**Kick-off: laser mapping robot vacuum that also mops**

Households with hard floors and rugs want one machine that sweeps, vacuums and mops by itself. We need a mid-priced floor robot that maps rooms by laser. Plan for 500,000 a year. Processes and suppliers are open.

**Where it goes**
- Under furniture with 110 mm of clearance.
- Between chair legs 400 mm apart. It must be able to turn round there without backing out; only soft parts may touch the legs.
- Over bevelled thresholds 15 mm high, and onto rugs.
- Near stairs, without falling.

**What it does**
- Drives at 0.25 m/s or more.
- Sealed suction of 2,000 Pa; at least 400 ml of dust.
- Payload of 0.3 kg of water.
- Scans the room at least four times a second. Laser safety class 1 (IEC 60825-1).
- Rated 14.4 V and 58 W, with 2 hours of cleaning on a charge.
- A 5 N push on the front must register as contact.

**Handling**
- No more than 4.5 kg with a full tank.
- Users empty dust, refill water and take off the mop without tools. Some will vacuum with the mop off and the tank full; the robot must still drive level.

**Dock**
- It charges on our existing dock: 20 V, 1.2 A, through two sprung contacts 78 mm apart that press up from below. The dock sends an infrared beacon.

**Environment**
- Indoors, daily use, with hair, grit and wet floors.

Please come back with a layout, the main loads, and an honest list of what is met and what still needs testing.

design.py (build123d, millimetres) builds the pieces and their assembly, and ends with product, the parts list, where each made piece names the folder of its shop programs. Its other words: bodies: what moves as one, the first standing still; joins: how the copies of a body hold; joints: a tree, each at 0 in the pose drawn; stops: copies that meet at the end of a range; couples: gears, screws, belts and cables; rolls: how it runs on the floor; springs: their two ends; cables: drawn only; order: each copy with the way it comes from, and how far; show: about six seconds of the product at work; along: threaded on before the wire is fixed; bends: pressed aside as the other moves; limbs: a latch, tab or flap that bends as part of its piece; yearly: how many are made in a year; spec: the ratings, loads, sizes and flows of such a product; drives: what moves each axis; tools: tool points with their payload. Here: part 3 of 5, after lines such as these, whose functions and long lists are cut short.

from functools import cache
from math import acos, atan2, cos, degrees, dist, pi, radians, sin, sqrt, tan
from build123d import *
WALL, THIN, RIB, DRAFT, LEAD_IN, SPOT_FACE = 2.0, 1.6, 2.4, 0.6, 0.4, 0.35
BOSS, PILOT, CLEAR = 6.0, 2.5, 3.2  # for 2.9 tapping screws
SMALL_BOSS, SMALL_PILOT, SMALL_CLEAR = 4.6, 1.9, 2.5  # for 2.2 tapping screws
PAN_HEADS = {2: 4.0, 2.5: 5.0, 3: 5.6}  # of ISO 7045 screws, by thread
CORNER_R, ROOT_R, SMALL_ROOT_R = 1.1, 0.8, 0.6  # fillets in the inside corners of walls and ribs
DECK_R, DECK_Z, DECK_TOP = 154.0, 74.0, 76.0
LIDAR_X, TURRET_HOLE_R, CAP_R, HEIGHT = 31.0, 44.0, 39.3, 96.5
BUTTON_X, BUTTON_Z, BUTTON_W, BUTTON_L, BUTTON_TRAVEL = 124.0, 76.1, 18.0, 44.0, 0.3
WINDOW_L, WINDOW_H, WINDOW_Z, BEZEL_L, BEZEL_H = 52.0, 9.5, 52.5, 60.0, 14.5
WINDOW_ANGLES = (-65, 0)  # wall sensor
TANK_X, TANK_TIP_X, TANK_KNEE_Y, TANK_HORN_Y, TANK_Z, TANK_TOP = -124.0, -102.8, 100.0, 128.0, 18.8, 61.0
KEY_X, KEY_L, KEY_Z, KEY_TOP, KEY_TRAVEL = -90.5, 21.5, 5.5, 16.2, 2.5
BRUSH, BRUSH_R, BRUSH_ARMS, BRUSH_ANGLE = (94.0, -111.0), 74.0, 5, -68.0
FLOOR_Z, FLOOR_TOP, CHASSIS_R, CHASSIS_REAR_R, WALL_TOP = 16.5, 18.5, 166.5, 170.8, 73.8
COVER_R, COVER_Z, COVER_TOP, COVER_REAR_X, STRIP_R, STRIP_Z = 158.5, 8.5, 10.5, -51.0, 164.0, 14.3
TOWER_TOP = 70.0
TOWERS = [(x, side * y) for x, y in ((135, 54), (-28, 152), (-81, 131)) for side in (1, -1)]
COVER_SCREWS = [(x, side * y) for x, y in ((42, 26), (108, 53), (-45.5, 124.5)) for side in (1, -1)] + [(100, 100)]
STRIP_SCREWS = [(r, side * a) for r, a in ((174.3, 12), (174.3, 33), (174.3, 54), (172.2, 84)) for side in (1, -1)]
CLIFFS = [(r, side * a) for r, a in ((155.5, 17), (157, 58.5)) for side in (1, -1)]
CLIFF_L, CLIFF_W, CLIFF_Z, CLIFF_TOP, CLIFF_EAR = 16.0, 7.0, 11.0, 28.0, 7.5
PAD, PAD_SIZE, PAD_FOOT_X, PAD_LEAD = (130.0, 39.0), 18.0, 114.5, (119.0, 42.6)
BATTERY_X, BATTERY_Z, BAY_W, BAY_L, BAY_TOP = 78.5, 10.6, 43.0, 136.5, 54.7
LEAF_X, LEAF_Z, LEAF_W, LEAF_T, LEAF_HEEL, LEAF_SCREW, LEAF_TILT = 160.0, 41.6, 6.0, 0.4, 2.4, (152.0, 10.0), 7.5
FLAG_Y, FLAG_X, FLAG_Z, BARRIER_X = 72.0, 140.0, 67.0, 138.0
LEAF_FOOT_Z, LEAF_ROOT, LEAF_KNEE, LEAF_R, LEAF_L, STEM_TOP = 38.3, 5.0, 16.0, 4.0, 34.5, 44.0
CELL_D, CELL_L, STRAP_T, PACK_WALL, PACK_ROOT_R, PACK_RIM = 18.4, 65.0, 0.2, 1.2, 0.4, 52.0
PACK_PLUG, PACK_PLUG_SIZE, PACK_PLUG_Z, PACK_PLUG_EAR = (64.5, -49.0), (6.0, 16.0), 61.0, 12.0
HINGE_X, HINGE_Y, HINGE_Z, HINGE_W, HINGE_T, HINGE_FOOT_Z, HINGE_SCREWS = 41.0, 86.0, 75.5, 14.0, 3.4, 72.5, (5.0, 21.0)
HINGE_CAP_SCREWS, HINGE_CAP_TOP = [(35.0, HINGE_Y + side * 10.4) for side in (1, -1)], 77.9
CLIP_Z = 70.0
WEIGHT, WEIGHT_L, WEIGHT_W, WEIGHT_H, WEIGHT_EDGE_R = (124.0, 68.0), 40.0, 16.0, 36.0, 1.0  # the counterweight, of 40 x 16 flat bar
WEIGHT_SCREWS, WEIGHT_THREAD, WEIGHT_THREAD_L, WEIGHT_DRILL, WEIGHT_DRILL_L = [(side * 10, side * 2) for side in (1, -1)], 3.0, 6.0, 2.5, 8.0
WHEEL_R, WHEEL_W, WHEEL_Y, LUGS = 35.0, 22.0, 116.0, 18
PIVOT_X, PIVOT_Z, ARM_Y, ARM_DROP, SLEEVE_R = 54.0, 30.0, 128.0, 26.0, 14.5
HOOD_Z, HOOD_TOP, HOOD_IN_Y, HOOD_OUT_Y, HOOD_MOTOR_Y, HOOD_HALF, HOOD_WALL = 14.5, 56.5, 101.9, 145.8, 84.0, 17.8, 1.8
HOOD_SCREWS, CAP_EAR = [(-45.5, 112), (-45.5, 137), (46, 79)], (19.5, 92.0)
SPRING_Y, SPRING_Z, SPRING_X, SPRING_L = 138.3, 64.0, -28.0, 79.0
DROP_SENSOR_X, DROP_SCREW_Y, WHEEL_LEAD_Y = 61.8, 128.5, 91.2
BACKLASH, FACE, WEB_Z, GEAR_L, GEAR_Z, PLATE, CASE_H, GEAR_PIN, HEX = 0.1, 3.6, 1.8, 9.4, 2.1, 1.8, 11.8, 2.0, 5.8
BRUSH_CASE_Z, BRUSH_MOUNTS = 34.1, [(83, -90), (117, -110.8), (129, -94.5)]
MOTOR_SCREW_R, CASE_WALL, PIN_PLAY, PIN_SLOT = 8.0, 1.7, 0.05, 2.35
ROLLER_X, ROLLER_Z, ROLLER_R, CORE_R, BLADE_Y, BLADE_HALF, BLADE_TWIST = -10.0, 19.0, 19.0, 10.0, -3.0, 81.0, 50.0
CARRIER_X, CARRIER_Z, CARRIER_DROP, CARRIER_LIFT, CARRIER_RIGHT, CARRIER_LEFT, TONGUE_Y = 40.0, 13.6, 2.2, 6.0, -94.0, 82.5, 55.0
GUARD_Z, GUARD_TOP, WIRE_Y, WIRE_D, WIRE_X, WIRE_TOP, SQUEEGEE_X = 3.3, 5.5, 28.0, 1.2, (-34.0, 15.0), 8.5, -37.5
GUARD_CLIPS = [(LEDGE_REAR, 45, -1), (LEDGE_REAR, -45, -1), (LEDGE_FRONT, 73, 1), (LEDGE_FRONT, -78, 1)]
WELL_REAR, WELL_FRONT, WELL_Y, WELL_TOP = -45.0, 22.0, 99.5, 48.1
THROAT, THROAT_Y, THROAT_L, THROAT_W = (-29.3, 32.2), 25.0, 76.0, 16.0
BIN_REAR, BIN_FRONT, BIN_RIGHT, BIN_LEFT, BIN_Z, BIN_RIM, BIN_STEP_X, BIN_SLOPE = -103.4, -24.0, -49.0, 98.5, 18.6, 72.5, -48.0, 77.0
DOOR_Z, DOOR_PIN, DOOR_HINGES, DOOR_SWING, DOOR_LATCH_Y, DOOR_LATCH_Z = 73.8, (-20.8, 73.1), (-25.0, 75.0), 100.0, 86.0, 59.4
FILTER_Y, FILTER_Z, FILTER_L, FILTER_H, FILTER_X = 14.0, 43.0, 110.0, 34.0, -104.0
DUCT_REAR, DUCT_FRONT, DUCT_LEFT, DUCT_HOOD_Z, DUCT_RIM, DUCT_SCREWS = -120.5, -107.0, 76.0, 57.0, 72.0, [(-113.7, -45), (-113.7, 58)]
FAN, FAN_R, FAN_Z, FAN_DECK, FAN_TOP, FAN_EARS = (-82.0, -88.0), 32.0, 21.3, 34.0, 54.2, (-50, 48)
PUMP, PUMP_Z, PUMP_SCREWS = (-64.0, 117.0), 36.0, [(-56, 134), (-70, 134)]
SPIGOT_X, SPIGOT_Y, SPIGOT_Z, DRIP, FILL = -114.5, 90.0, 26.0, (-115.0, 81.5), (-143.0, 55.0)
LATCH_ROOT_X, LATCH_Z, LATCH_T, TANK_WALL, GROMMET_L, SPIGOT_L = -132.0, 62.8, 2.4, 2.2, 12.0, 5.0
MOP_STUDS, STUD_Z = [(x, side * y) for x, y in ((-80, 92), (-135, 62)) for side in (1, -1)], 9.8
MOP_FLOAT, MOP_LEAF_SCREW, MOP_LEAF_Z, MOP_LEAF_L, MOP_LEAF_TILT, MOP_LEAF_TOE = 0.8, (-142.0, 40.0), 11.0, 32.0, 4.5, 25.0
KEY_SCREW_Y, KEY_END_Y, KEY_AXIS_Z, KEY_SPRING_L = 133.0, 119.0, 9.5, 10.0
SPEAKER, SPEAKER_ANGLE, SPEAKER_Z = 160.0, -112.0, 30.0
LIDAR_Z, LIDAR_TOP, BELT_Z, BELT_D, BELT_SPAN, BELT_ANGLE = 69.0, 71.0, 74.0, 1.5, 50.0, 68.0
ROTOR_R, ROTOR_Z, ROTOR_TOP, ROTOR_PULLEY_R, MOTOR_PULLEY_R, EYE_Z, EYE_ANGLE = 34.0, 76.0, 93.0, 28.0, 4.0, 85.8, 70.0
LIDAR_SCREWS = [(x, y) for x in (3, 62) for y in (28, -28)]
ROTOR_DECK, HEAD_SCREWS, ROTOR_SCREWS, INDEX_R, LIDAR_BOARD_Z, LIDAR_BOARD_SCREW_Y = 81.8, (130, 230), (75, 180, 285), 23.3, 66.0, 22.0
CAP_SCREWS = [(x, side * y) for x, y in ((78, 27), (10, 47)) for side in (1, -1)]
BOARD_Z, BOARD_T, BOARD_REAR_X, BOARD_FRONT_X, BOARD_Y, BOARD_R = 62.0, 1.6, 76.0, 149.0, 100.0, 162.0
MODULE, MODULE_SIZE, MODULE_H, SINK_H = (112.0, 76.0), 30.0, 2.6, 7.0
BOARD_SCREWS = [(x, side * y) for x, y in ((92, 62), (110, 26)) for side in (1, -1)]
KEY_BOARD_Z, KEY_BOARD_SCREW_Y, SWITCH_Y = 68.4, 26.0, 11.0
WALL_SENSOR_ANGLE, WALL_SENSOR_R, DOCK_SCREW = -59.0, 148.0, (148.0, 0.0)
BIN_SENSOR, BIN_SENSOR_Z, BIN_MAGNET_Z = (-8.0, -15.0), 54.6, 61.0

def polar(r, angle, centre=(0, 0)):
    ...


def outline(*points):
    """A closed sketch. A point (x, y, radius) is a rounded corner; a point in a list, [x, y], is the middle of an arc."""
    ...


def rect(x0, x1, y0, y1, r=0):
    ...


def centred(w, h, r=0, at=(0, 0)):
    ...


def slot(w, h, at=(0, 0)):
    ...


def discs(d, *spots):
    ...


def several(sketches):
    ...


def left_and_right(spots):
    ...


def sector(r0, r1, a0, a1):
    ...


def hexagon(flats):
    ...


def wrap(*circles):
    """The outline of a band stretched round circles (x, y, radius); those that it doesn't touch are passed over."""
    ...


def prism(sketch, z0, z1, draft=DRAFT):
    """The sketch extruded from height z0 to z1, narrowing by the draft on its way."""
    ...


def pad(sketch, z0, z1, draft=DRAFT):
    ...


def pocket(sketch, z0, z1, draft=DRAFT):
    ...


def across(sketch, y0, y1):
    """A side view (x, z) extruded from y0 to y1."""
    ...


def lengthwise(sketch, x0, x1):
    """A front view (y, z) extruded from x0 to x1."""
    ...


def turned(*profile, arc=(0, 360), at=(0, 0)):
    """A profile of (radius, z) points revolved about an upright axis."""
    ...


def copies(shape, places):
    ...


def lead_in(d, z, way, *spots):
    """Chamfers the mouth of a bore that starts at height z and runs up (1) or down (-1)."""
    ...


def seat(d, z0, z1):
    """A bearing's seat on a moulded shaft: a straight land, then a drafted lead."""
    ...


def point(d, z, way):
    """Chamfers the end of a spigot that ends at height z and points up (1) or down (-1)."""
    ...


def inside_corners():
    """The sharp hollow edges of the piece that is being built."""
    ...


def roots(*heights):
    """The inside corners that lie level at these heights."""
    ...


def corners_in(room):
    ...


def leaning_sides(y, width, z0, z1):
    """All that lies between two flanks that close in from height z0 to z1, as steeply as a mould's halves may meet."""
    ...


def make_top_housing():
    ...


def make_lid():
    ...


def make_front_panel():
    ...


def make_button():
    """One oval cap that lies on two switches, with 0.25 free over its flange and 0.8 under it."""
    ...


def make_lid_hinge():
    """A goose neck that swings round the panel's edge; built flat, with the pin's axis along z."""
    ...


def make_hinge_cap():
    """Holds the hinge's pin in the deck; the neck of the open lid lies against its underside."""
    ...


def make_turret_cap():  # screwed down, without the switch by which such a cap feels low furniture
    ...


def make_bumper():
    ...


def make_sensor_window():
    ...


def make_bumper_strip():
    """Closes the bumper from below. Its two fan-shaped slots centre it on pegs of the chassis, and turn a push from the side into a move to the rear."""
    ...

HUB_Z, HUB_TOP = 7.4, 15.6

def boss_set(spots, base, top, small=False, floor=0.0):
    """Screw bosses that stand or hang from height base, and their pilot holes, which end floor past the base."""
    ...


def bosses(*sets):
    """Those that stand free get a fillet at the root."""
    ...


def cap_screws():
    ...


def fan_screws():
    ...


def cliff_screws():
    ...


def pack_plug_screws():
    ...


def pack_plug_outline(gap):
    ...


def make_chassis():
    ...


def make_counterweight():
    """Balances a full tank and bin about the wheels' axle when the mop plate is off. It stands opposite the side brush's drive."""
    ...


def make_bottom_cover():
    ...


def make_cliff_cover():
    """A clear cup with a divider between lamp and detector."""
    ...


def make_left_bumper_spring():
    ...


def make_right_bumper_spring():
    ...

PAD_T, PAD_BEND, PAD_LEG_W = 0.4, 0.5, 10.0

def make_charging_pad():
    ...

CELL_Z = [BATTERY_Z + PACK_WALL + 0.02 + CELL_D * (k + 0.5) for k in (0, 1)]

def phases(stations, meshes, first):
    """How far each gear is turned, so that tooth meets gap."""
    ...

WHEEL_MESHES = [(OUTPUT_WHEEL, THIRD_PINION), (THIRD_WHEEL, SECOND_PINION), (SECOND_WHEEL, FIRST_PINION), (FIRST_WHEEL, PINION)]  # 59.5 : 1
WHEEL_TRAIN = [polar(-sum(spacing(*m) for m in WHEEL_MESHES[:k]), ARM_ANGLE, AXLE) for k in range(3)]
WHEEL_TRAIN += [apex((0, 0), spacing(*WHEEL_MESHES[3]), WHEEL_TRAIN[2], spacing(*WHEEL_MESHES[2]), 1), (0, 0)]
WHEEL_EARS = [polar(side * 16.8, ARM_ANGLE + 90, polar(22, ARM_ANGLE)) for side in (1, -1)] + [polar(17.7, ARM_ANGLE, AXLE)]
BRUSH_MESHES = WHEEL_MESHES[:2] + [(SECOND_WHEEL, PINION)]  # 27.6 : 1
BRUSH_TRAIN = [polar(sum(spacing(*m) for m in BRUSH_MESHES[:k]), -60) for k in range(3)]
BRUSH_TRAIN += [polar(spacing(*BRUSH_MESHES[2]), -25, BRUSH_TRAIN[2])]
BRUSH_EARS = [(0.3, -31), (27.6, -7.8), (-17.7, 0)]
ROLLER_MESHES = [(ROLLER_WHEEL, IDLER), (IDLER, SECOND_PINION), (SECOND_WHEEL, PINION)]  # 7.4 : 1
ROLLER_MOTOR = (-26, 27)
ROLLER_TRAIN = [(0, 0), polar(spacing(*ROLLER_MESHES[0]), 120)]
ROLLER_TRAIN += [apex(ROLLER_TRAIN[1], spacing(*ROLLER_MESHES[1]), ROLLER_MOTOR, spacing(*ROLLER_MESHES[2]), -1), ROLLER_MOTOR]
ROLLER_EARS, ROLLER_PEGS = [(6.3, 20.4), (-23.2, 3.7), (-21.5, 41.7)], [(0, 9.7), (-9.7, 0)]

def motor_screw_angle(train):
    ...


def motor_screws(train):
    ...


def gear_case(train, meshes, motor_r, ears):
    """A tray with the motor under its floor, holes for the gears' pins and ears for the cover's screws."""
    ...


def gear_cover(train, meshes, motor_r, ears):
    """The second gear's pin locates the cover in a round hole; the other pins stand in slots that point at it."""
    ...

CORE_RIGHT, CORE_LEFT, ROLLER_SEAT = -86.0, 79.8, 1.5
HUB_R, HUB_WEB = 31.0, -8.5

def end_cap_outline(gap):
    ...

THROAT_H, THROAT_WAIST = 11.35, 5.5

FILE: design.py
@cache
def make_throat():
    """A rubber sleeve whose thin flared lip lies on the bin and follows the carrier's float."""
    section = lambda grow, z: Pos(0, 0, z) * centred(THROAT_W + 2 * grow, THROAT_L + 2 * grow, 3 + grow)
    with BuildPart() as throat:
        loft([section(1.2, 0), section(1.3, THROAT_WAIST), section(3, THROAT_H)], ruled=True)
        pad(section(3.5, 0), 0, 1.2, 0)
        loft([section(0, 0), section(0.35, THROAT_WAIST), section(2.1, THROAT_H)], ruled=True, mode=Mode.SUBTRACT)
    return throat.part


@cache
def make_roller_gear_case():
    with BuildPart() as case:
        gear_case(ROLLER_TRAIN, ROLLER_MESHES, 12.7, ROLLER_EARS)
        pad(discs(19.4), PLATE, ROLLER_SEAT + 5)
        pocket(discs(16), ROLLER_SEAT + 5, ROLLER_SEAT)  # bearing 688
        lead_in(16, ROLLER_SEAT + 5, -1)
        pocket(discs(12), 0, PLATE, 0)
        pad(discs(2.5, *ROLLER_PEGS), 0, -1.6, 0)
    return case.part


@cache
def make_roller_gear_cover():
    with BuildPart() as cover:
        gear_cover(ROLLER_TRAIN, ROLLER_MESHES, 12.7, ROLLER_EARS)
        pocket(discs(7.2), CASE_H, CASE_H + PLATE, 0)
        lead_in(7.2, CASE_H, 1)
    return cover.part


@cache
def make_roller_core():
    """Lies along y: a bearing seat on the right, a hexagon inside a hair trap on the left."""
    socket = CORE_LEFT - 5.5
    with BuildPart() as core:
        add(Rot(-90, 0, 0) * (turned((8, CORE_RIGHT + LEAD_IN), (8 + LEAD_IN, CORE_RIGHT), (CORE_R, CORE_RIGHT), (CORE_R, CORE_LEFT), (8.2, CORE_LEFT), (8.1, socket), (5.2, socket), (5.1, CORE_LEFT), (0, CORE_LEFT),
                                     (0, socket - 1.8), (6, socket - 1.8), (7.5, CORE_RIGHT + 5), (7.95, CORE_RIGHT + 5)) - prism(hexagon(HEX + 0.2), CORE_LEFT, socket)))
    return core.part


def chevron(section):
    """A section that winds one way and then back along the roller, notched for the guard's wires."""
    half = Solid.extrude_linear_with_rotation(section.face(), (0, 0, 0), (0, 0, BLADE_HALF), BLADE_TWIST)
    notches = [prism(discs(50) - discs(31), y - BLADE_Y - 1.5, y - BLADE_Y + 1.5, 0) for y in (WIRE_Y, -WIRE_Y)]
    return half.fuse(half.mirror(Plane.XY)).cut(*notches)


@cache
def make_roller_blades():
    with BuildPart() as blades:
        pad(discs(2 * CORE_R + 3.6), -BLADE_HALF, BLADE_HALF, 0)
        add(copies(chevron(rect(CORE_R + 1, ROLLER_R - 0.5, -0.8, 0.8)), [Rot(0, 0, 120 * k) for k in range(3)]))
        pocket(discs(2 * CORE_R + 0.06), -BLADE_HALF, BLADE_HALF, 0)
    return blades.part


@cache
def make_bristle_strip():  # a row of tufts as one solid
    with BuildPart() as strip:
        add(chevron(outline((CORE_R + 1, -1.3), (ROLLER_R - 0.2, -2.4), (ROLLER_R - 0.2, 2.4), (CORE_R + 1, 1.3))))
        pocket(discs(2 * CORE_R + 3.66), -BLADE_HALF, BLADE_HALF, 0)
    return strip.part


END_CAP_Y = CARRIER_RIGHT + 0.8


@cache
def make_roller_end_cap():
    shoulder = CORE_RIGHT - END_CAP_Y
    with BuildPart() as cap:
        pad(end_cap_outline(0), 0, 3, 0)
        pad(discs(10.2), 3, shoulder)
        add(turned((CORE_R - 1.5, 3), (CORE_R, 3), (CORE_R - 0.1, shoulder - 0.3), (CORE_R - 1.4, shoulder - 0.3)))  # hair shield
        seat(8, shoulder, shoulder + 5)
        point(8, shoulder + 5, 1)
        pocket(discs(5), 0, shoulder + 3.4)
    return cap.part


def clip_flanks(y):
    return leaning_sides(y, 6.8, GUARD_Z - 1, CARRIER_Z + 3)


def guard_clips():
    return [prism(rect(*sorted((x - way * 0.65, x + way * 1.42)), y - 5, y + 5), GUARD_TOP, CARRIER_Z + 2.6) & clip_flanks(y) for x, y, way in GUARD_CLIPS]


def guard_windows():
    """What lies under each clip's barb, which slopes at 45 degrees so that a pull takes the guard off."""
    side_view = [(-1.65, GUARD_Z - 1), (0.3, GUARD_Z - 1), (0.18, CARRIER_Z - 0.1), (-0.75, CARRIER_Z + 0.83), (-1, CARRIER_Z + 0.83)]
    return Part([(across(outline(*((x + way * u, z) for u, z in side_view)), y - 5, y + 5) & clip_flanks(y)).solid() for x, y, way in GUARD_CLIPS])


@cache
def make_roller_guard():
    legs = [(x, side * WIRE_Y) for x in WIRE_X for side in (1, -1)]
    with BuildPart() as guard:
        pad(rect(COVER_REAR_X + 1, WELL_FRONT - 2, CARRIER_RIGHT - 2, WELL_Y - 2.5, 3), GUARD_TOP, GUARD_Z, 0)
        pad(several([rect(WELL_FRONT - 3.6, WELL_FRONT - 2, CARRIER_RIGHT + 1, WELL_Y - 5.5), rect(ROLLER_X - 9, ROLLER_X + 9, CARRIER_RIGHT - 1.2, END_CAP_Y - 0.1)]), GUARD_TOP, GUARD_TOP + 3, 0)
        fillet(roots(GUARD_TOP).filter_by(Axis.Y), SMALL_ROOT_R)
        add(across(outline((WELL_FRONT - 4.4, GUARD_Z), (WELL_FRONT - 1, GUARD_Z), (WELL_FRONT - 1, GUARD_TOP + 0.2)), -100, 100), mode=Mode.SUBTRACT)  # the ramp that lifts it
        add(guard_clips())
        add(guard_windows(), mode=Mode.SUBTRACT)
        add([across(outline((x - way, CARRIER_Z + 0.4), (x + way * 0.4, CARRIER_Z + 2.7), (x - way, CARRIER_Z + 2.7)), y - 7, y + 7) for x, y, way in GUARD_CLIPS], mode=Mode.SUBTRACT)
        pad(discs(3.4, *legs), GUARD_TOP, WIRE_TOP, 0)
        pocket(discs(WIRE_D + 0.1, *legs), GUARD_Z, WIRE_TOP, 0)
        pocket(rect(ROLLER_X - 21, ROLLER_X + 20, CORE_RIGHT - 1, CORE_LEFT + 1, 3), GUARD_Z, GUARD_TOP, 0)
        pocket(centred(1.6, 2 * BLADE_HALF + 0.4, 0, (SQUEEGEE_X, BLADE_Y)), GUARD_Z, GUARD_Z + 1.2, 0)
    return guard.part

WIRE_BEND, WIRE_TIP = 1.5, 0.6


def staple(start, end):
    """A wire that spans the roller's opening; start and end are the corners (x, z) above the guard."""
    corners = [*start, *((x, GUARD_Z - WIRE_BEND) for x in WIRE_X), *end]
    with BuildPart() as wire:
        with BuildLine() as path:
            FilletPolyline(*((x, 0, z) for x, z in corners), radius=WIRE_BEND)
        with BuildSketch(Plane(path.line @ 0, z_dir=path.line % 0)):
            Circle(WIRE_D / 2)
        sweep(path=path.line)
    return wire.part


@cache
def make_guard_wire():
    """Its ends are clinched over the guard's bosses."""
    rear, front = ([(x, WIRE_TOP + WIRE_BEND), (x + WIRE_BEND + WIRE_TIP, WIRE_TOP + WIRE_BEND)] for x in WIRE_X)
    return staple(rear[::-1], front)


SQUEEGEE_H = 4.0


@cache
def make_squeegee():
    with BuildPart() as strip:
        pad(centred(2 * BLADE_HALF, SQUEEGEE_H, 0.5), 0, 1.5, 0)
    return strip.part


# Bin and air way
def bin_plan(inset):
    return rect(BIN_REAR + inset, BIN_FRONT - inset, BIN_RIGHT + inset, BIN_LEFT - inset, 4.5 - inset)


def bin_step(grow):
    """What the roller's well takes from the bin."""
    return across(outline((BIN_STEP_X - 0.3 - grow, 0), (0, 0), (0, BIN_SLOPE + grow * sqrt(2)), (BIN_STEP_X - grow + 0.05, BIN_SLOPE + BIN_STEP_X + 0.05 + grow * (sqrt(2) - 1), ROOT_R + grow)), -200, 200)


def filter_outline(grow):
    return centred(FILTER_L + 2 * grow, FILTER_H + 2 * grow, max(3 + grow, 1), (FILTER_Y, FILTER_Z))


DOOR_SEAT, DOOR_EYE = 1.99, 2.2  # the hinge pins' holes in the bin and in its door
DOOR_HEEL = polar(3.1, DOOR_SWING - 140, DOOR_PIN)


def door_pins(d, reach=0):
    return Part([across(discs(d, DOOR_PIN), *sorted((y - way * 8, y + way * (8 + reach)))).solid() for y, way in zip(DOOR_HINGES, (-1, 1))])


def knuckles(near, far):
    """The bin's knuckles lie outside the door's."""
    return [(y + way * near, y + way * far) for y, way in zip(DOOR_HINGES, (-1, 1))]


@cache
def make_bin():
    inlet_x, sill = THROAT[0] - (THROAT[0] - THROAT[1] + BIN_SLOPE) / 2, FILTER_Z - FILTER_H / 2 - 3
    lug = wrap((*DOOR_PIN, 2.4), (BIN_FRONT - 0.5, BIN_RIM - 0.8, 0.8), (BIN_FRONT - 0.5, BIN_RIM - 4, 0.8))
    with BuildPart() as box:
        pad(bin_plan(0), BIN_RIM, BIN_Z)
        add(lengthwise(filter_outline(3), FILTER_X, BIN_REAR + 1))
        add(across(outline((FILTER_X, sill), (BIN_REAR + 0.7, sill - 2.2), (BIN_REAR + 0.7, sill)), FILTER_Y - FILTER_L / 2 + 3, FILTER_Y + FILTER_L / 2 - 3))  # rides over the duct's gasket
        add(lengthwise(centred(10, 1.4, 0, (DOOR_LATCH_Y, DOOR_LATCH_Z + 0.7)), BIN_REAR - 1.2, BIN_REAR + 1))  # the catch's ledge
        add([across(lug, *sorted(ends)) for ends in knuckles(0.15, 7)])
        add(bin_step(0), mode=Mode.SUBTRACT)
        add(prism(bin_plan(THIN), BIN_RIM, BIN_Z + THIN) - bin_step(THIN), mode=Mode.SUBTRACT)
        fillet(corners_in(prism(bin_plan(THIN / 2), BIN_RIM, BIN_Z) - bin_step(THIN / 2)), ROOT_R)
        add([lengthwise(filter_outline(0), FILTER_X - 1, BIN_REAR + 3), lengthwise(filter_outline(1.5), FILTER_X - 1, FILTER_X + 0.8)], mode=Mode.SUBTRACT)
        pocket(centred(THROAT_W / sqrt(2), THROAT_L, 2, (inlet_x, THROAT_Y)), BIN_Z, BIN_RIM, 0)
        add(door_pins(DOOR_SEAT), mode=Mode.SUBTRACT)
    return box.part


def catch_flanks():
    return leaning_sides(DOOR_LATCH_Y, 8.8, DOOR_Z + THIN + 1, DOOR_LATCH_Z - 3)


def door_window():
    top, hook = DOOR_Z + THIN + 0.5, DOOR_LATCH_Z - 0.1
    return across(outline((BIN_REAR - 1.55, top), (BIN_REAR + 0.9, top), (BIN_REAR, hook), (BIN_REAR - 1.37, hook)), DOOR_LATCH_Y - 5, DOOR_LATCH_Y + 5) & catch_flanks()


@cache
def make_bin_door():
    top, grip = DOOR_Z + THIN, ((BIN_REAR + BIN_FRONT) / 2, THROAT_Y)
    wells = lambda wall: several(centred(18 + 2 * wall, 30 + 2 * wall, 4 + wall, (grip[0] + side * 12.5, grip[1])) for side in (1, -1))
    with BuildPart() as door:
        pad(bin_plan(0) + rect(BIN_REAR - 2.95, BIN_REAR + 1, DOOR_LATCH_Y - 8, DOOR_LATCH_Y + 8), DOOR_Z, top, 0)
        heel = wrap((*DOOR_PIN, 2.3), (*DOOR_HEEL, 0.8))  # stops the open door on the bin's wall
        add([across(heel + rect(BIN_FRONT - 1, DOOR_PIN[0], DOOR_Z, top - 0.1), *sorted(ends)) for ends in knuckles(-7, -0.15)])
        add(prism(rect(BIN_REAR - 2.95, BIN_REAR + 0.1, DOOR_LATCH_Y - 5, DOOR_LATCH_Y + 5), DOOR_Z, DOOR_LATCH_Z - 2.2) & catch_flanks())
        add(door_window(), mode=Mode.SUBTRACT)
        add(across(outline((BIN_REAR + 0.1, DOOR_LATCH_Z - 0.3), (BIN_REAR - 1.5, DOOR_LATCH_Z - 2.3), (BIN_REAR + 0.1, DOOR_LATCH_Z - 2.3)), DOOR_LATCH_Y - 5, DOOR_LATCH_Y + 5), mode=Mode.SUBTRACT)
        pad(wells(THIN), DOOR_Z, DOOR_Z - 8, 3)  # two finger wells with a bar between them
        pocket(wells(0), top, DOOR_Z - 8 + THIN, 3)
        fillet(corners_in(prism(centred(50, 40, 0, grip), DOOR_Z - 8, top, 0)), ROOT_R)
        add(door_pins(DOOR_EYE), mode=Mode.SUBTRACT)
    return door.part


def gasket(sketch, thickness):
    with BuildPart() as seal:
        pad(sketch, 0, thickness, 0)
    return seal.part


def bin_seal_outline():
    return bin_plan(0.5) - bin_plan(3.7)


def filter_gasket_outline():
    return filter_outline(2) - filter_outline(-3)


def fan_ring_outline():
    return discs(50) - discs(38)


@cache
def make_bin_seal():
    return gasket(bin_seal_outline(), 2)


@cache
def make_filter_gasket():
    return gasket(filter_gasket_outline(), 4)


@cache
def make_fan_ring():
    return gasket(fan_ring_outline(), 4)


def duct_plan(inset):
    """The duct runs behind the bin and spreads over the fan."""
    rear, front, left, reach = DUCT_REAR + inset, DUCT_FRONT - inset, DUCT_LEFT - inset, 25 - inset
    return outline((rear, left, 2.4 - inset), (rear, FAN[1] + 12 + inset * 0.27, 12 - inset), (FAN[0] - 17 + inset * 0.6, FAN[1] - reach, 12 - inset), (FAN[0] + reach, FAN[1] - reach, 22 - inset),
                   (FAN[0] + reach, FAN[1] + reach + 7, 22 - inset), (front, FAN[1] + reach + 7, 1 + inset), (front, left, 2.4 - inset))


def duct_well(inset):
    return rect(DUCT_REAR + inset, DUCT_FRONT - inset, FAN[1] + 22 + inset, DUCT_LEFT - inset, 2.4 - inset)


@cache
def make_duct():
    with BuildPart() as duct:
        pad(duct_plan(0), DUCT_RIM, DUCT_HOOD_Z)
        pad(duct_well(0), DUCT_RIM, FLOOR_TOP)
        add(lengthwise(filter_outline(2.5), DUCT_FRONT - 1, DUCT_FRONT + 0.2))
        pocket(duct_plan(THIN), DUCT_RIM, DUCT_HOOD_Z + THIN)
        fillet(roots(DUCT_HOOD_Z + THIN), SMALL_ROOT_R)
        pocket(duct_well(THIN), DUCT_RIM, FLOOR_TOP + THIN)
        fillet(roots(FLOOR_TOP + THIN), SMALL_ROOT_R)
        pad(discs(BOSS, *DUCT_SCREWS), FLOOR_TOP + 1, FLOOR_TOP + 9.3)
        pocket(discs(PILOT, *DUCT_SCREWS), FLOOR_TOP, FLOOR_TOP + 8.2)
        pocket(discs(38, FAN), DUCT_HOOD_Z, DUCT_HOOD_Z + THIN, 0)
        add(lengthwise(filter_outline(-3), DUCT_FRONT - 2.6, DUCT_FRONT + 1), mode=Mode.SUBTRACT)
    return duct.part


@cache
def make_duct_lid():
    with BuildPart() as lid:
        pad(duct_plan(0), DUCT_RIM, DUCT_RIM + THIN, 0)
        pad(duct_plan(THIN + 0.1), DUCT_RIM, DUCT_RIM - 0.6, 0)
    return lid.part


def spigot_bores(reach=0):
    return [Plane.YZ * prism(discs(2.2 + 2 * reach * tan(radians(DRAFT)), (SPIGOT_Y, SPIGOT_Z)), TANK_X - SPIGOT_L - reach, SPIGOT_X + 1), across(discs(1.6, (SPIGOT_X, SPIGOT_Z)), SPIGOT_Y, SPIGOT_Y + 8 + reach)]


@cache
def make_spigot():
    """An elbow that enters the tank's grommet, with a barb for the pump's hose."""
    with BuildPart() as spigot:
        add(Plane.YZ * turned((0, TANK_X - SPIGOT_L), (1.6, TANK_X - SPIGOT_L), (2, TANK_X - SPIGOT_L + 1.5), (2, SPIGOT_X + 2), (0, SPIGOT_X + 2), at=(SPIGOT_Y, SPIGOT_Z)))
        add(Plane((SPIGOT_X, SPIGOT_Y, SPIGOT_Z), (1, 0, 0), (0, 1, 0)) * turned((0, 0), (1.65, 0), (1.65, 5.5), (1.95, 5.5), (1.6, 8), (0, 8)))
        pad(rect(SPIGOT_X - 2, SPIGOT_X + 9.5, SPIGOT_Y - 3, SPIGOT_Y + 3, 1), SPIGOT_Z - 1, SPIGOT_Z + 1, 0)
        add(spigot_bores(), mode=Mode.SUBTRACT)
        pocket(discs(SMALL_CLEAR, (SPIGOT_X + 6.5, SPIGOT_Y)), SPIGOT_Z - 1, SPIGOT_Z + 1, 0)
    return spigot.part


# Laser unit, built about its own axis
POD = polar(BELT_SPAN, BELT_ANGLE)
POD_SCREWS = [polar(side * MOTOR_SCREW_R, BELT_ANGLE + 90, POD) for side in (1, -1)]
LIDAR_BOARD_SCREWS = [(0, side * LIDAR_BOARD_SCREW_Y) for side in (1, -1)]
BEARING_Z, BEARING_TOP = 72.0, 79.0


def lidar_lobes(inset):
    """Under the rotor, and out to its motor."""
    return discs(70 - 2 * inset), wrap((0, 0, 14.6 - inset), (*POD, 14.6 - inset))


def lidar_plan(inset):
    round_lobe, pod = lidar_lobes(inset)
    return round_lobe + pod


@cache
def make_lidar_base():
    ears = [(x - LIDAR_X, y) for x, y in LIDAR_SCREWS]
    with BuildPart() as base:
        pad(lidar_plan(0) + several(wrap((*p, 3.8), (p[0] * 0.75, p[1] * 0.75, 5)) for p in ears), LIDAR_Z, LIDAR_TOP, 0)
        pad(lidar_plan(0), LIDAR_Z, LIDAR_Z - 5)
        pocket(several(lidar_lobes(THIN)), LIDAR_Z - 5, LIDAR_Z, 1.5)
        pad(discs(28), LIDAR_TOP, BEARING_Z, 0)
        pad(discs(24.96), BEARING_Z, BEARING_TOP)  # bearing 6805
        point(24.8, BEARING_TOP, 1)
        add(turned((12.48, BEARING_Z), (13.4, BEARING_Z), [12.94, BEARING_Z - 0.35]), mode=Mode.SUBTRACT)  # a round relief at the shoulder
        pocket(discs(21.3), BEARING_TOP, LIDAR_TOP - SMALL_ROOT_R, 1)
        fillet(roots(LIDAR_TOP, LIDAR_TOP - SMALL_ROOT_R), SMALL_ROOT_R)
        pad(discs(18), LIDAR_TOP - SMALL_ROOT_R, LIDAR_TOP, 30)  # lifts the coil over the fillet
        pocket(rect(30, 40, -11, 11), LIDAR_Z - 5, LIDAR_Z)  # way for the plug
        pad(discs(SMALL_BOSS, *LIDAR_BOARD_SCREWS), LIDAR_Z, LIDAR_BOARD_Z, 0)
        fillet(corners_in(prism(lidar_plan(THIN / 2), LIDAR_Z - 0.5, LIDAR_Z + 0.5, 0)), SMALL_ROOT_R)
        pocket(several([discs(SMALL_PILOT, *LIDAR_BOARD_SCREWS), discs(CLEAR, *ears), discs(6.5, POD), discs(2.2, *POD_SCREWS), discs(8), centred(5.2, 3.2, 0, (-INDEX_R, 0))]), LIDAR_BOARD_Z, LIDAR_TOP, 0)
    return base.part


def belt_groove(r):
    """From above to below: a round groove for the belt, with the lower flange."""
    return [(r + 0.8, BELT_Z + 0.8), [r, BELT_Z], (r + 0.8, BELT_Z - 0.8), (r + 1.5, BELT_Z - 1), (r + 1.5, BEARING_Z + 0.2)]


@cache
def make_lidar_rotor():
    top, pulley = ROTOR_Z + THIN, ROTOR_PULLEY_R
    head, cover = ([polar(r, a) for a in angles] for r, angles in ((25, HEAD_SCREWS), (27, ROTOR_SCREWS)))
    with BuildPart() as rotor:
        add(turned((2.5, ROTOR_DECK), (20.2, ROTOR_DECK), (20.3, top, ROOT_R), (ROTOR_R, top), (ROTOR_R, ROTOR_Z), (pulley + 0.8, ROTOR_Z, SMALL_ROOT_R), *belt_groove(pulley), (pulley - 1.6, BEARING_Z + 0.2), (pulley - 1.7, ROTOR_Z, SMALL_ROOT_R),
                   (20.3, ROTOR_Z, SMALL_ROOT_R), (20.25, BEARING_Z), (18.64 + LEAD_IN, BEARING_Z), (18.64, BEARING_Z + LEAD_IN), (18.52, BEARING_TOP), (17.1, BEARING_TOP), (17, ROTOR_DECK - 1.4, SMALL_ROOT_R), (2.5, ROTOR_DECK - 1.4)))
        pad(several(sector(INDEX_R - 0.5, INDEX_R + 0.5, 24 * k, 24 * k + (12 if k else 6)) for k in range(15)), ROTOR_Z, ROTOR_Z - 2.6, 0)  # the short tooth marks zero
        bosses(boss_set(head + cover, top, ROTOR_DECK, small=True, floor=1))
    return rotor.part


def eyes(reach=0):
    return lengthwise(several([discs(8, (-13, EYE_Z)), slot(14, 8, (11, EYE_Z))]), 26, ROTOR_R + 1 + reach)


@cache
def make_rotor_cover():
    screws = [polar(27, a) for a in ROTOR_SCREWS]
    with BuildPart() as cover:
        add(turned((0, ROTOR_TOP), (ROTOR_R - 0.3, ROTOR_TOP, 1.6), (ROTOR_R, ROTOR_Z + THIN), (ROTOR_R - 1.4, ROTOR_Z + THIN), (ROTOR_R - 1.7, ROTOR_TOP - 1.4), (0, ROTOR_TOP - 1.4)))
        pad(discs(7.4, *screws), ROTOR_TOP - 1, ROTOR_DECK)  # screw wells and eyes
        fillet(inside_corners(), SMALL_ROOT_R)
        pocket(discs(4.8, *screws), ROTOR_TOP, ROTOR_DECK + THIN)
        pocket(discs(SMALL_CLEAR, *screws), ROTOR_DECK, ROTOR_TOP, 0)
        add(eyes(), mode=Mode.SUBTRACT)
    return cover.part


@cache
def make_motor_pulley():
    r = MOTOR_PULLEY_R
    with BuildPart() as pulley:
        add(turned((0.98, ROTOR_Z - 0.25), (r + 1.5, ROTOR_Z - 0.25), (r + 1.5, BELT_Z + 1), *belt_groove(r), (0.98, BEARING_Z + 0.2)))
    return pulley.part


# Circuit boards, bare
def bare_board(sketch, holes, thickness=BOARD_T):
    with BuildPart() as board:
        pad(sketch, 0, thickness, 0)
        pocket(several(discs(d, *spots) for d, spots in holes), 0, thickness, 0)
    return board.part


def main_board_outline():
    return rect(BOARD_REAR_X, BOARD_FRONT_X, -BOARD_Y, BOARD_Y, 3) & discs(2 * BOARD_R)


MAIN_HOLES = [(SMALL_CLEAR, BOARD_SCREWS), (7.0, TOWERS[:2])]
KEY_BOARD, KEY_HOLES = (24.0, 60.0), [(SMALL_CLEAR, [(0, side * KEY_BOARD_SCREW_Y) for side in (1, -1)])]
ENCODER_D, ENCODER_T, TERMINAL_R = 24.0, 1.0, 9.0
ENCODER_HOLES = [(4.0, [(0, 0)]), (1.3, [(side * TERMINAL_R, 0) for side in (1, -1)])]
LIDAR_BOARD_D, LIDAR_HOLES = 56.0, [(SMALL_CLEAR, LIDAR_BOARD_SCREWS)]


@cache
def make_main_board():
    return bare_board(main_board_outline(), MAIN_HOLES)


@cache
def make_key_board():
    return bare_board(centred(*KEY_BOARD, 2), KEY_HOLES)


@cache
def make_encoder_board():
    return bare_board(discs(ENCODER_D), ENCODER_HOLES, ENCODER_T)


@cache
def make_lidar_board():
    return bare_board(discs(LIDAR_BOARD_D), LIDAR_HOLES)


@cache
def screw(d, length, head="pan", tapping=True):
    r, top = (d * 0.95, d * 0.83) if tapping else (PAN_HEADS[d] / 2, d * 0.82)
    crown = {"pan": [(r, 0), (r, top * 0.55), (r * 0.65, top)], "flange": [(3.75, 0), (3.75, 0.6), (r, 0.6), (r, 1.2), (r * 0.65, top)], "flat": [(d / 2, -1.05), (2.15, 0)]}[head]
    tip = [(d * 0.1, -length), (d / 2, d * 0.8 - length)] if tapping else [(d * 0.38, -length), (d / 2, d * 0.12 - length)]
    with BuildPart() as part:
        add(turned((0, -length), *tip, *([] if head == "flat" else [(d / 2, 0)]), *crown, (0, crown[-1][1])))
        pocket(centred(d * 0.9, d * 0.22) + centred(d * 0.22, d * 0.9), crown[-1][1], crown[-1][1] - d * 0.4, 0)
    return part.part


@cache
def ring(bore, outside, width):
    with BuildPart() as part:
        pad(discs(outside) - discs(bore), 0, width, 0)
    return part.part


@cache
def outer_ring(inner, outside, width):
    """With its balls and shields, round an inner ring of that diameter."""
    with BuildPart() as part:
        add(turned((inner / 2 + 0.05, 0), (outside / 2 - 0.3, 0), (outside / 2, 0.3), (outside / 2, width - 0.3), (outside / 2 - 0.3, width), (inner / 2 + 0.05, width)))
    return part.part


@cache
def dowel(d, length):
    with BuildPart() as part:
        add(turned((0, 0), (d * 0.4, 0), (d / 2, d / 10), (d / 2, length - d / 10), (d * 0.4, length), (0, length)))
    return part.part


@cache
def motor_can(d, length, thread, terminals=False):
    """Its face lies on z = 0, the shaft points along +z."""
    with BuildPart() as can:
        add(turned((1.03, 1), (3.1, 1), (3.1, 0), (d / 2, 0, 1), (d / 2, -length), (1.03, -length)))
        pocket(discs(thread, (MOTOR_SCREW_R, 0), (-MOTOR_SCREW_R, 0)), 0, -3, 0)
        if terminals:
            pad(discs(1.2, (TERMINAL_R, 0), (-TERMINAL_R, 0)), -length, -length - 2, 0)
    return can.part


@cache
def motor_shaft(tail, nose):
    with BuildPart() as shaft:
        pad(discs(2), -tail, nose, 0)
    return shaft.part


@cache
def make_cell():
    r = CELL_D / 2
    with BuildPart() as cell:
        add(turned((0, 0), (r - 0.4, 0), (r, 0.5), (r, CELL_L - 1.7), (r - 0.4, CELL_L - 1.2), (3.3, CELL_L - 1.2), (3.3, CELL_L), (0, CELL_L)))
    return cell.part


@cache
def make_protection_board():
    with BuildPart() as board:
        pad(centred(22, 64, 1), 0, 1, 0)
        pad(several(centred(6, 5, 0, (x, y)) for x in (-5, 5) for y in (-20, -10, 14)), 1, 2.4, 0)
    return board.part


def blades():
    return several(centred(4, 0.6, 0, (PACK_PLUG[0], PACK_PLUG[1] + 2.5 * k)) for k in range(-2, 3))


@cache
def make_pack_socket():
    with BuildPart() as socket:
        pad(pack_plug_outline(0), PACK_RIM, PACK_PLUG_Z - 0.8, 0)
        pad(pack_plug_outline(0.7), PACK_RIM, PACK_RIM - 1.2, 0)
        pocket(blades(), PACK_PLUG_Z, PACK_PLUG_Z - 8, 0)
    return socket.part


@cache
def make_pack_header():
    with BuildPart() as header:
        pad(slot(PACK_PLUG_SIZE[0], 2 * PACK_PLUG_EAR + 6, PACK_PLUG), PACK_PLUG_Z, PACK_PLUG_Z + THIN, 0)
        pad(pack_plug_outline(0), PACK_PLUG_Z, PACK_PLUG_Z + 4.5, 0)
        pad(blades(), PACK_PLUG_Z, PACK_PLUG_Z - 6.5, 0)
        pocket(discs(SMALL_CLEAR, *pack_plug_screws()), PACK_PLUG_Z, PACK_PLUG_Z + THIN, 0)
    return header.part


@cache
def make_check_valve():
    with BuildPart() as valve:
        add(turned((0.8, 6), (1.7, 6), (2.1, 4.6), (2, 4.6), (2, 0), (2.5, 0), (2.5, -0.8), (0.8, -0.8)))
    return valve.part


@cache
def make_fan_housing():
    outlet = lambda inset: Rot(0, 0, -85) * rect(0, FAN_R + 0.5 + inset, -23 + inset, -2 - inset)
    with BuildPart() as fan:
        pad(discs(2 * FAN_R) + outlet(0), FAN_DECK, FAN_TOP, 0)
        pad(discs(46), FAN_Z, FAN_DECK, 0)
        pad(several(wrap((*polar(FAN_R + 5, a), 3.5), (*polar(FAN_R - 4, a), 5)) for a in FAN_EARS), FAN_DECK, FAN_DECK + 2, 0)
        pocket(discs(2 * FAN_R - 3) + outlet(1.5), FAN_DECK + 2, FAN_TOP - 1.5, 0)
        pocket(discs(36), FAN_TOP - 2, FAN_TOP, 0)
        pocket(several([discs(3.06), discs(CLEAR, *(polar(FAN_R + 5, a) for a in FAN_EARS))]), FAN_Z + 2, FAN_DECK + 2, 0)
    return fan.part


@cache
def make_fan_impeller():
    vane = outline(polar(11, 0), list(polar(18, 22)), polar(26, 36), polar(26, 38.5), list(polar(18, 25.5)), polar(11, 6))
    with BuildPart() as impeller:
        pad(discs(3), FAN_Z + 2.2, FAN_DECK + 6, 0)
        pad(discs(53), FAN_DECK + 2.5, FAN_DECK + 4, 0)
        pad(several(Rot(0, 0, 40 * k) * vane for k in range(9)), FAN_DECK + 4, FAN_TOP - 2.2, 0)
    return impeller.part


PUMP_PORT_Z, PUMP_PORT = PUMP_Z + 6, (-16.0, 5.0)


@cache
def make_pump_body():
    ears = [(x - PUMP[0], y - PUMP[1]) for x, y in PUMP_SCREWS]
    with BuildPart() as pump:
        pad(discs(26), PUMP_Z, PUMP_Z + 12, 0)
        pad(discs(16), PUMP_Z + 12, PUMP_Z + 35, 0)
        pad(wrap((0, 0, 10), *((*p, 3) for p in ears)), PUMP_Z, PUMP_Z + 1.8, 0)
        add(lengthwise(discs(3.4, *((side * PUMP_PORT[1], PUMP_PORT_Z) for side in (1, -1))), PUMP_PORT[0], -10))
        pocket(several([discs(19), discs(SMALL_CLEAR, *ears)]), PUMP_Z, PUMP_Z + 9.5, 0)
        pocket(discs(3.06), PUMP_Z, PUMP_Z + 20, 0)
    return pump.part


@cache
def make_pump_rotor():
    with BuildPart() as rotor:
        pad(discs(3), PUMP_Z + 1, PUMP_Z + 19.8, 0)
        pad(discs(14), PUMP_Z + 7.8, PUMP_Z + 9.3, 0)
        pad(discs(6, *(polar(6, 120 * k) for k in range(3))), PUMP_Z + 1, PUMP_Z + 8, 0)
    return rotor.part


@cache
def make_filter():
    """Pleated paper in a frame with a rubber rim."""
    half = FILTER_L / 2 - 1.5
    folds = [(FILTER_X + (8.2 if k % 2 else 1), FILTER_Y - half - 0.3 + (2 * half + 0.6) * k / 42) for k in range(43)]
    with BuildPart() as part:
        add(lengthwise(filter_outline(0.02) - filter_outline(-3), FILTER_X, FILTER_X + 2.4))
        add(lengthwise(filter_outline(1.3) - filter_outline(-3), FILTER_X, FILTER_X + 0.8))
        add(lengthwise(filter_outline(-0.3) - filter_outline(-1.5), FILTER_X + 2, FILTER_X + 9))
        pad(outline(*folds, *((x + 0.6, y) for x, y in folds[::-1])), FILTER_Z - FILTER_H / 2 + 1.3, FILTER_Z + FILTER_H / 2 - 1.3, 0)
    return part.part


@cache
def make_optical_head():
    """Laser, lens and line sensor on one frame."""
    ears = [polar(25, a) for a in HEAD_SCREWS]
    with BuildPart() as head:
        pad(rect(-8, 14, -18, 18, 2), ROTOR_DECK, ROTOR_DECK + 8, 0)
        pad(wrap((0, 0, 8), *((*p, 3) for p in ears)), ROTOR_DECK, ROTOR_DECK + THIN, 0)
        add(lengthwise(discs(7, (-13, EYE_Z), (12, EYE_Z)), 13, 27))
        pocket(discs(SMALL_CLEAR, *ears), ROTOR_DECK, ROTOR_TOP, 0)
    return head.part


@cache
def make_belt():
    r0, r1 = ROTOR_PULLEY_R + BELT_D / 2, MOTOR_PULLEY_R + BELT_D / 2
    path = (Pos(0, 0, BELT_Z) * wrap((0, 0, r0), (*POD, r1))).face().outer_wire()
    with BuildPart() as belt:
        with BuildSketch(Plane(path @ 0, z_dir=path % 0)):
            Circle(BELT_D / 2)
        sweep(path=path)
    return belt.part


@cache
def light_barrier(length, width, gap, height, floor, ear=0.0):
    """A slotted optical switch; the slot runs along x."""
    with BuildPart() as barrier:
        pad(centred(length, width), 0, height, 0)
        pocket(centred(length, gap), floor, height, 0)
        if ear:
            pad(rect(-length / 2, length / 2, -ear - 3, -gap / 2 - 1), 0, THIN, 0)
            pocket(discs(SMALL_CLEAR, (0, -ear)), 0, THIN, 0)
    return barrier.part


@cache
def make_cliff_sensor():
    with BuildPart() as sensor:
        pad(centred(CLIFF_W - 2.4, CLIFF_L - 2.4, 0.6), CLIFF_TOP, FLOOR_TOP + 1)
        pad(centred(CLIFF_W + 1, CLIFF_L + 1, 2) + rect(-CLIFF_EAR - 3, 0, -3, 3, 1), CLIFF_TOP, CLIFF_TOP + THIN, 0)
        pad(discs(3, (0, 3), (0, -3)), FLOOR_TOP + 1, CLIFF_Z + 3, 0)
        pocket(discs(SMALL_CLEAR, (-CLIFF_EAR, 0)), CLIFF_TOP, CLIFF_TOP + THIN, 0)
    return sensor.part


@cache
def make_wall_sensor():
    with BuildPart() as sensor:
        pad(rect(155.5, 163.5, -8, 8, 1), WINDOW_Z - 5, WINDOW_Z + 5, 0)
        pad(rect(155.5, 157.5, -3.5, 3.5), WINDOW_Z, CLIP_Z, 0)
        pad(rect(WALL_SENSOR_R - 3.5, 157.5, -3.5, 3.5), CLIP_Z - THIN, CLIP_Z, 0)
        add(lengthwise(discs(4, (-4, WINDOW_Z), (4, WINDOW_Z)), 163, 165))
        pocket(discs(SMALL_CLEAR, (WALL_SENSOR_R, 0)), WINDOW_Z, CLIP_Z, 0)
    return sensor.part


@cache
def make_dock_receiver():
    foot = WINDOW_Z - 4.5
    with BuildPart() as receiver:
        pad(discs(330) & rect(155, 170, -20, 20), foot, WINDOW_Z + 4.5, 0)
        pad(rect(DOCK_SCREW[0] - 3.5, 156, -3.5, 3.5), foot, foot + THIN, 0)
        pocket(discs(SMALL_CLEAR, DOCK_SCREW), foot, WINDOW_Z, 0)
    return receiver.part


@cache
def make_bin_sensor():
    with BuildPart() as sensor:
        pad(rect(-6, 3, -4, 4, 1), 0, THIN, 0)
        pad(rect(-6, -3, -4, 4, 1), 0, 9, 0)
        pocket(discs(SMALL_CLEAR), 0, THIN, 0)
    return sensor.part


@cache
def make_bin_magnet():
    return gasket(discs(6), 3)


@cache
def make_mapping_module():
    """Processor, memory and radio under one shield."""
    with BuildPart() as module:
        pad(centred(MODULE_SIZE, MODULE_SIZE), 0, 1, 0)
        pad(centred(MODULE_SIZE - 2, MODULE_SIZE - 2, 1), 1, MODULE_H, 0)
    return module.part


@cache
def make_heat_sink():
    size = MODULE_SIZE - 2
    with BuildPart() as sink:
        pad(centred(size, size), 0, 2.5, 0)
        pad(several(centred(1.4, size, 0, (3.8 * k - size / 2 + 0.7, 0)) for k in range(8)), 2.5, SINK_H, 0)
    return sink.part


@cache
def make_speaker():
    with BuildPart() as speaker:
        pad(centred(10, 24, 1.5, (SPEAKER, 0)), SPEAKER_Z, SPEAKER_Z + 26, 0)
        pad(centred(10, 7, 1.5, (SPEAKER - 7.5, 0)), SPEAKER_Z, SPEAKER_Z + THIN, 0)
        add(Plane.YZ * turned((0, SPEAKER + 2.5), (3, SPEAKER + 2.5), (10, SPEAKER + 5), (0, SPEAKER + 5), at=(0, SPEAKER_Z + 13)), mode=Mode.SUBTRACT)
        pocket(discs(SMALL_CLEAR, (SPEAKER - 9, 0)), SPEAKER_Z, SPEAKER_Z + 5, 0)
    return speaker.part


@cache
def make_switch_body():
    with BuildPart() as body:
        pad(centred(6, 6, 0.4), 0, 3.5, 0)
        pocket(discs(3.6), 3.5, 3, 0)
        pocket(discs(4.4), 3, 2 - BUTTON_TRAVEL, 0)
    return body.part


@cache
def make_switch_plunger():
    with BuildPart() as plunger:
        pad(discs(3.5), 2, 5, 0)
        pad(discs(4.3), 2, 3, 0)
    return plunger.part


@cache
def make_hook_tape():
    return gasket(centred(23, 63, 2), 0.8)


# Places
SIDES = {1: "Left", -1: "Right"}
FLIP = Rot(180, 0, 0)
ARM = {side: Location(Plane((PIVOT_X, side * ARM_Y, PIVOT_Z), (-side, 0, 0), (0, side, 0))) for side in SIDES}
BRUSH_CASE = Pos(*BRUSH, BRUSH_CASE_Z) * FLIP
ROLLER_AXIS = Location(Plane((ROLLER_X, 0, ROLLER_Z), (-1, 0, 0), (0, 1, 0)))
ROLLER_CASE = ROLLER_AXIS * Pos(0, 0, CARRIER_LEFT)
LIDAR = Pos(LIDAR_X, 0)
ROTOR = LIDAR * Rot(0, 0, EYE_ANGLE)
WHEEL_PHASES = phases(WHEEL_TRAIN, WHEEL_MESHES, 0)
BRUSH_PHASES = phases(BRUSH_TRAIN, BRUSH_MESHES, -BRUSH_ANGLE)
ROLLER_PHASES = phases(ROLLER_TRAIN, ROLLER_MESHES, 0)
WHEEL_MOTOR, ROLLER_MOTOR_SIZE, BRUSH_MOTOR, LIDAR_MOTOR = (24.4, 30.8), (27.7, 37.8), (32.0, 19.5), (24.4, 12.0)  # 370, 385, 500 and 300 cans
DROP_EAR = SPRING_Y - DROP_SCREW_Y


def at(frame, spot, z, turn=0, flip=False):
    return frame * Pos(*spot, z) * Rot(0, 0, turn) * (FLIP if flip else Pos())


def in_arm(side, spot, z, turn=0, flip=False):
    """The right arm is the left one's mirror image."""
    return at(ARM[side], (side * spot[0], spot[1]), z, turn if side > 0 else 180 - turn, flip)


def in_arms(station, z, flip=False):
    return [in_arm(side, WHEEL_TRAIN[station], z, WHEEL_PHASES[station], flip) for side in SIDES]


def in_brush_drive(station, z, flip=False):
    return at(BRUSH_CASE, BRUSH_TRAIN[station], z, BRUSH_PHASES[station], flip)


def in_roller_drive(station, z, flip=False):
    return at(ROLLER_CASE, ROLLER_TRAIN[station], z, ROLLER_PHASES[station], flip)


def downward(spots, z, frame=Pos()):
    return [at(frame, p, z) for p in spots]


def upward(spots, z, frame=Pos()):
    return [at(frame, p, z, flip=True) for p in spots]


WHEEL_MOTORS = [in_arm(side, (0, 0), 0, motor_screw_angle(WHEEL_TRAIN) + 90 - 90 * side) for side in SIDES]
ENCODERS = [place * Pos(0, 0, -WHEEL_MOTOR[1]) * FLIP for place in WHEEL_MOTORS]
WHEELS = in_arms(0, WHEEL_Y - ARM_Y)
BRUSH_MOTOR_PLACE = at(BRUSH_CASE, BRUSH_TRAIN[-1], 0, motor_screw_angle(BRUSH_TRAIN))
ROLLER_MOTOR_PLACE = at(ROLLER_CASE, ROLLER_MOTOR, 0, motor_screw_angle(ROLLER_TRAIN))
LIDAR_MOTOR_PLACE = at(LIDAR, POD, LIDAR_Z, BELT_ANGLE + 90)
CLIFF_PLACES = [Rot(0, 0, a) * Pos(r, 0) for r, a in CLIFFS]
CELL_X = [BATTERY_X + side * CELL_D / 2 for side in (1, -1)]
CELL_END = CELL_L + STRAP_T / 2
CELLS = [Pos(x, way * y, z) * Rot(-90 * way, 0, 0) for z, way in zip(CELL_Z, (-1, 1)) for y in (-CELL_END, STRAP_T / 2) for x in CELL_X]
STRAPS = [Pos(BATTERY_X, y, z) * Rot(-90, 0, 0) for z in CELL_Z for y in (-CELL_END - STRAP_T, -STRAP_T / 2)] + [Pos(x, CELL_END, sum(CELL_Z) / 2) * Rot(-90, 0, 90) for x in CELL_X]
DUCT_WINDOW = Location(Plane.YZ.offset(DUCT_FRONT + 0.2))
OUTLET = Pos(TANK_X - 0.05, SPIGOT_Y, SPIGOT_Z) * Rot(0, 90, 0)

# Screws and pins, by what they hold
FASTENERS = {
    "Long screw": {
        "housing": downward(TOWERS, TOWER_TOP + WALL), "cover": upward(COVER_SCREWS, FLOOR_Z - WALL), "fan": downward(fan_screws(), FAN_DECK + 2),
        "wheel modules": upward(left_and_right(HOOD_SCREWS), HOOD_Z), "duct": upward(DUCT_SCREWS, FLOOR_Z), "laser unit": downward(LIDAR_SCREWS, LIDAR_TOP),
        "hinges": upward(left_and_right([(x, HINGE_Y) for x in HINGE_SCREWS]), HINGE_FOOT_Z - HINGE_T)},
    "Small screw": {
        **{f"{name} gear cover": [in_arm(side, p, CASE_H + PLATE) for p in WHEEL_EARS] for side, name in SIDES.items()},
        **{f"{name} wheel": [place * Pos(0, 0, HUB_WEB) * FLIP] for place, name in zip(WHEELS, SIDES.values())},
        **{f"{name} drop sensor": downward([(DROP_SENSOR_X, side * DROP_SCREW_Y)], HOOD_TOP + THIN) for side, name in SIDES.items()},
        "brush gear cover": downward(BRUSH_EARS, CASE_H + PLATE, BRUSH_CASE), "brush drive": downward(BRUSH_MOUNTS, BRUSH_CASE_Z - CASE_H + PLATE), "side brush": upward([BRUSH], HUB_Z + 2),
        "roller gear cover": downward(ROLLER_EARS, CASE_H + PLATE, ROLLER_CASE), "pump": downward(PUMP_SCREWS, PUMP_Z + 1.8), "spigot": downward([(SPIGOT_X + 6.5, SPIGOT_Y)], SPIGOT_Z + 1),
        "speaker": downward([polar(SPEAKER - 9, SPEAKER_ANGLE)], SPEAKER_Z + THIN), "charging pads": upward(left_and_right([(PAD_FOOT_X, PAD[1])]), FLOOR_Z - PAD_T),
        "bumper springs": downward(left_and_right([LEAF_SCREW]), LEAF_FOOT_Z + LEAF_T), "dock receiver": downward([DOCK_SCREW], WINDOW_Z - 4.5 + THIN),
        "wall sensor": upward([polar(WALL_SENSOR_R, WALL_SENSOR_ANGLE)], CLIP_Z - THIN), "key board": upward(left_and_right([(BUTTON_X, KEY_BOARD_SCREW_Y)]), KEY_BOARD_Z),
        "main board": downward(BOARD_SCREWS, BOARD_Z + BOARD_T), "latch": downward([(LATCH_ROOT_X, 0)], LATCH_Z + LATCH_T - SPOT_FACE),
        "bin sensor": downward([BIN_SENSOR], BIN_SENSOR_Z + THIN), "cliff sensors": downward(cliff_screws(), CLIFF_TOP + THIN), "pack header": downward(pack_plug_screws(), PACK_PLUG_Z + THIN),
        "mop springs": upward(left_and_right([MOP_LEAF_SCREW]), MOP_LEAF_Z - LEAF_T), "laser board": upward(LIDAR_BOARD_SCREWS, LIDAR_BOARD_Z - BOARD_T, LIDAR),
        "optical head": downward([polar(25, a) for a in HEAD_SCREWS], ROTOR_DECK + THIN, ROTOR), "rotor cover": downward([polar(27, a) for a in ROTOR_SCREWS], ROTOR_DECK + THIN, ROTOR)},
    "Countersunk screw": {
        "strip": upward([polar(r, a) for r, a in STRIP_SCREWS], FLOOR_Z - 0.1), "turret cap": downward(CAP_SCREWS, DECK_TOP + 1.7), "hinge caps": downward(left_and_right(HINGE_CAP_SCREWS), HINGE_CAP_TOP - 0.1),
        **{f"{name} pivot cap": upward([(x, side * y) for x, y in cap_screws()], HOOD_Z - HOOD_WALL + 0.1) for side, name in SIDES.items()}},
    "Flange screw": {"mop studs": upward(MOP_STUDS, STUD_Z), "mop keys": downward(left_and_right([(KEY_X, KEY_SCREW_Y)]), KEY_AXIS_Z + 1.2)},
    "Motor screw": {
        **{f"{name} motor": [in_arm(side, p, PLATE - SPOT_FACE) for p in motor_screws(WHEEL_TRAIN)] for side, name in SIDES.items()},
        "brush motor": downward(motor_screws(BRUSH_TRAIN), PLATE - SPOT_FACE, BRUSH_CASE), "roller motor": downward(motor_screws(ROLLER_TRAIN), PLATE - SPOT_FACE, ROLLER_CASE)},
    "Laser motor screw": {"laser motor": downward(POD_SCREWS, LIDAR_TOP, LIDAR)},
    "Counterweight screw": {"counterweight": upward(WEIGHT_SCREWS, FLOOR_Z, Pos(*WEIGHT))},
    "Gear pin": {
        **{f"{name} gear pins": [in_arm(side, p, 0) for p in WHEEL_TRAIN[1:-1]] for side, name in SIDES.items()},
        "brush gear pins": downward(BRUSH_TRAIN[1:-1], 0, BRUSH_CASE), "roller gear pins": downward(ROLLER_TRAIN[1:-1], 0, ROLLER_CASE)},
}


def places(piece):
    return [place for group in FASTENERS[piece].values() for place in group]


if __name__ == "__main__":
    assembly = Compound(children=[
        Pos() * make_chassis(),  # Chassis-1
        Pos() * make_bottom_cover(),  # Bottom cover-1
        Pos(*WEIGHT, FLOOR_TOP) * make_counterweight(),  # Counterweight-1
        Pos() * make_top_housing(),  # Top housing-1
        Pos() * make_front_panel(),  # Front panel-1
        Pos() * make_lid(),  # Lid-1
        *[Pos(HINGE_X, side * HINGE_Y, HINGE_Z) * Rot(90, 0, 0) * make_lid_hinge() for side in SIDES],  # Lid hinge
        *[Pos(HINGE_X, side * HINGE_Y + 10, HINGE_Z) * Rot(90, 0, 0) * dowel(2, 20) for side in SIDES],  # Hinge pin
        *[Pos(0, side * HINGE_Y) * make_hinge_cap() for side in SIDES],  # Hinge cap
        Pos() * make_button(),  # Button-1
        Pos(BUTTON_X, 0, KEY_BOARD_Z) * make_key_board(),  # Key board-1
        *[Pos(BUTTON_X, side * SWITCH_Y, KEY_BOARD_Z + BOARD_T) * make_switch_body() for side in SIDES],  # Key switch
        *[Pos(BUTTON_X, side * SWITCH_Y, KEY_BOARD_Z + BOARD_T) * make_switch_plunger() for side in SIDES],  # Key plunger
        Pos() * make_turret_cap(),  # Turret cap-1
        Pos() * make_bumper(),  # Bumper-1
        Pos() * make_bumper_strip(),  # Bumper strip-1
        *[Rot(0, 0, a) * make_sensor_window() for a in WINDOW_ANGLES],  # Sensor window
        Pos() * make_left_bumper_spring(),  # Left bumper spring-1
        Pos() * make_right_bumper_spring(),  # Right bumper spring-1
        *[place * make_cliff_cover() for place in CLIFF_PLACES],  # Cliff cover
        *[place * make_cliff_sensor() for place in CLIFF_PLACES],  # Cliff sensor
        Rot(0, 0, WALL_SENSOR_ANGLE) * make_wall_sensor(),  # Wall sensor-1
        Pos() * make_dock_receiver(),  # Dock receiver-1
        Rot(0, 0, SPEAKER_ANGLE) * make_speaker(),  # Speaker-1
        *[Pos(0, side * PAD[1]) * make_charging_pad() for side in SIDES],  # Charging pad
        Pos(0, 0, BOARD_Z) * make_main_board(),  # Main board-1
        *[Pos(BARRIER_X, side * FLAG_Y, BOARD_Z + BOARD_T) * light_barrier(6, 17.7, 8, 10, 2.5) for side in SIDES],  # Bumper barrier
        Pos(*MODULE, BOARD_Z + BOARD_T) * make_mapping_module(),  # Mapping module-1
        Pos(*MODULE, BOARD_Z + BOARD_T + MODULE_H) * make_heat_sink(),  # Heat sink-1
        Pos(*BIN_SENSOR, BIN_SENSOR_Z) * make_bin_sensor(),  # Bin sensor-1
        Pos(BIN_FRONT - 0.1, BIN_SENSOR[1], BIN_MAGNET_Z) * Rot(0, 90 + DRAFT, 0) * make_bin_magnet(),  # Bin magnet-1
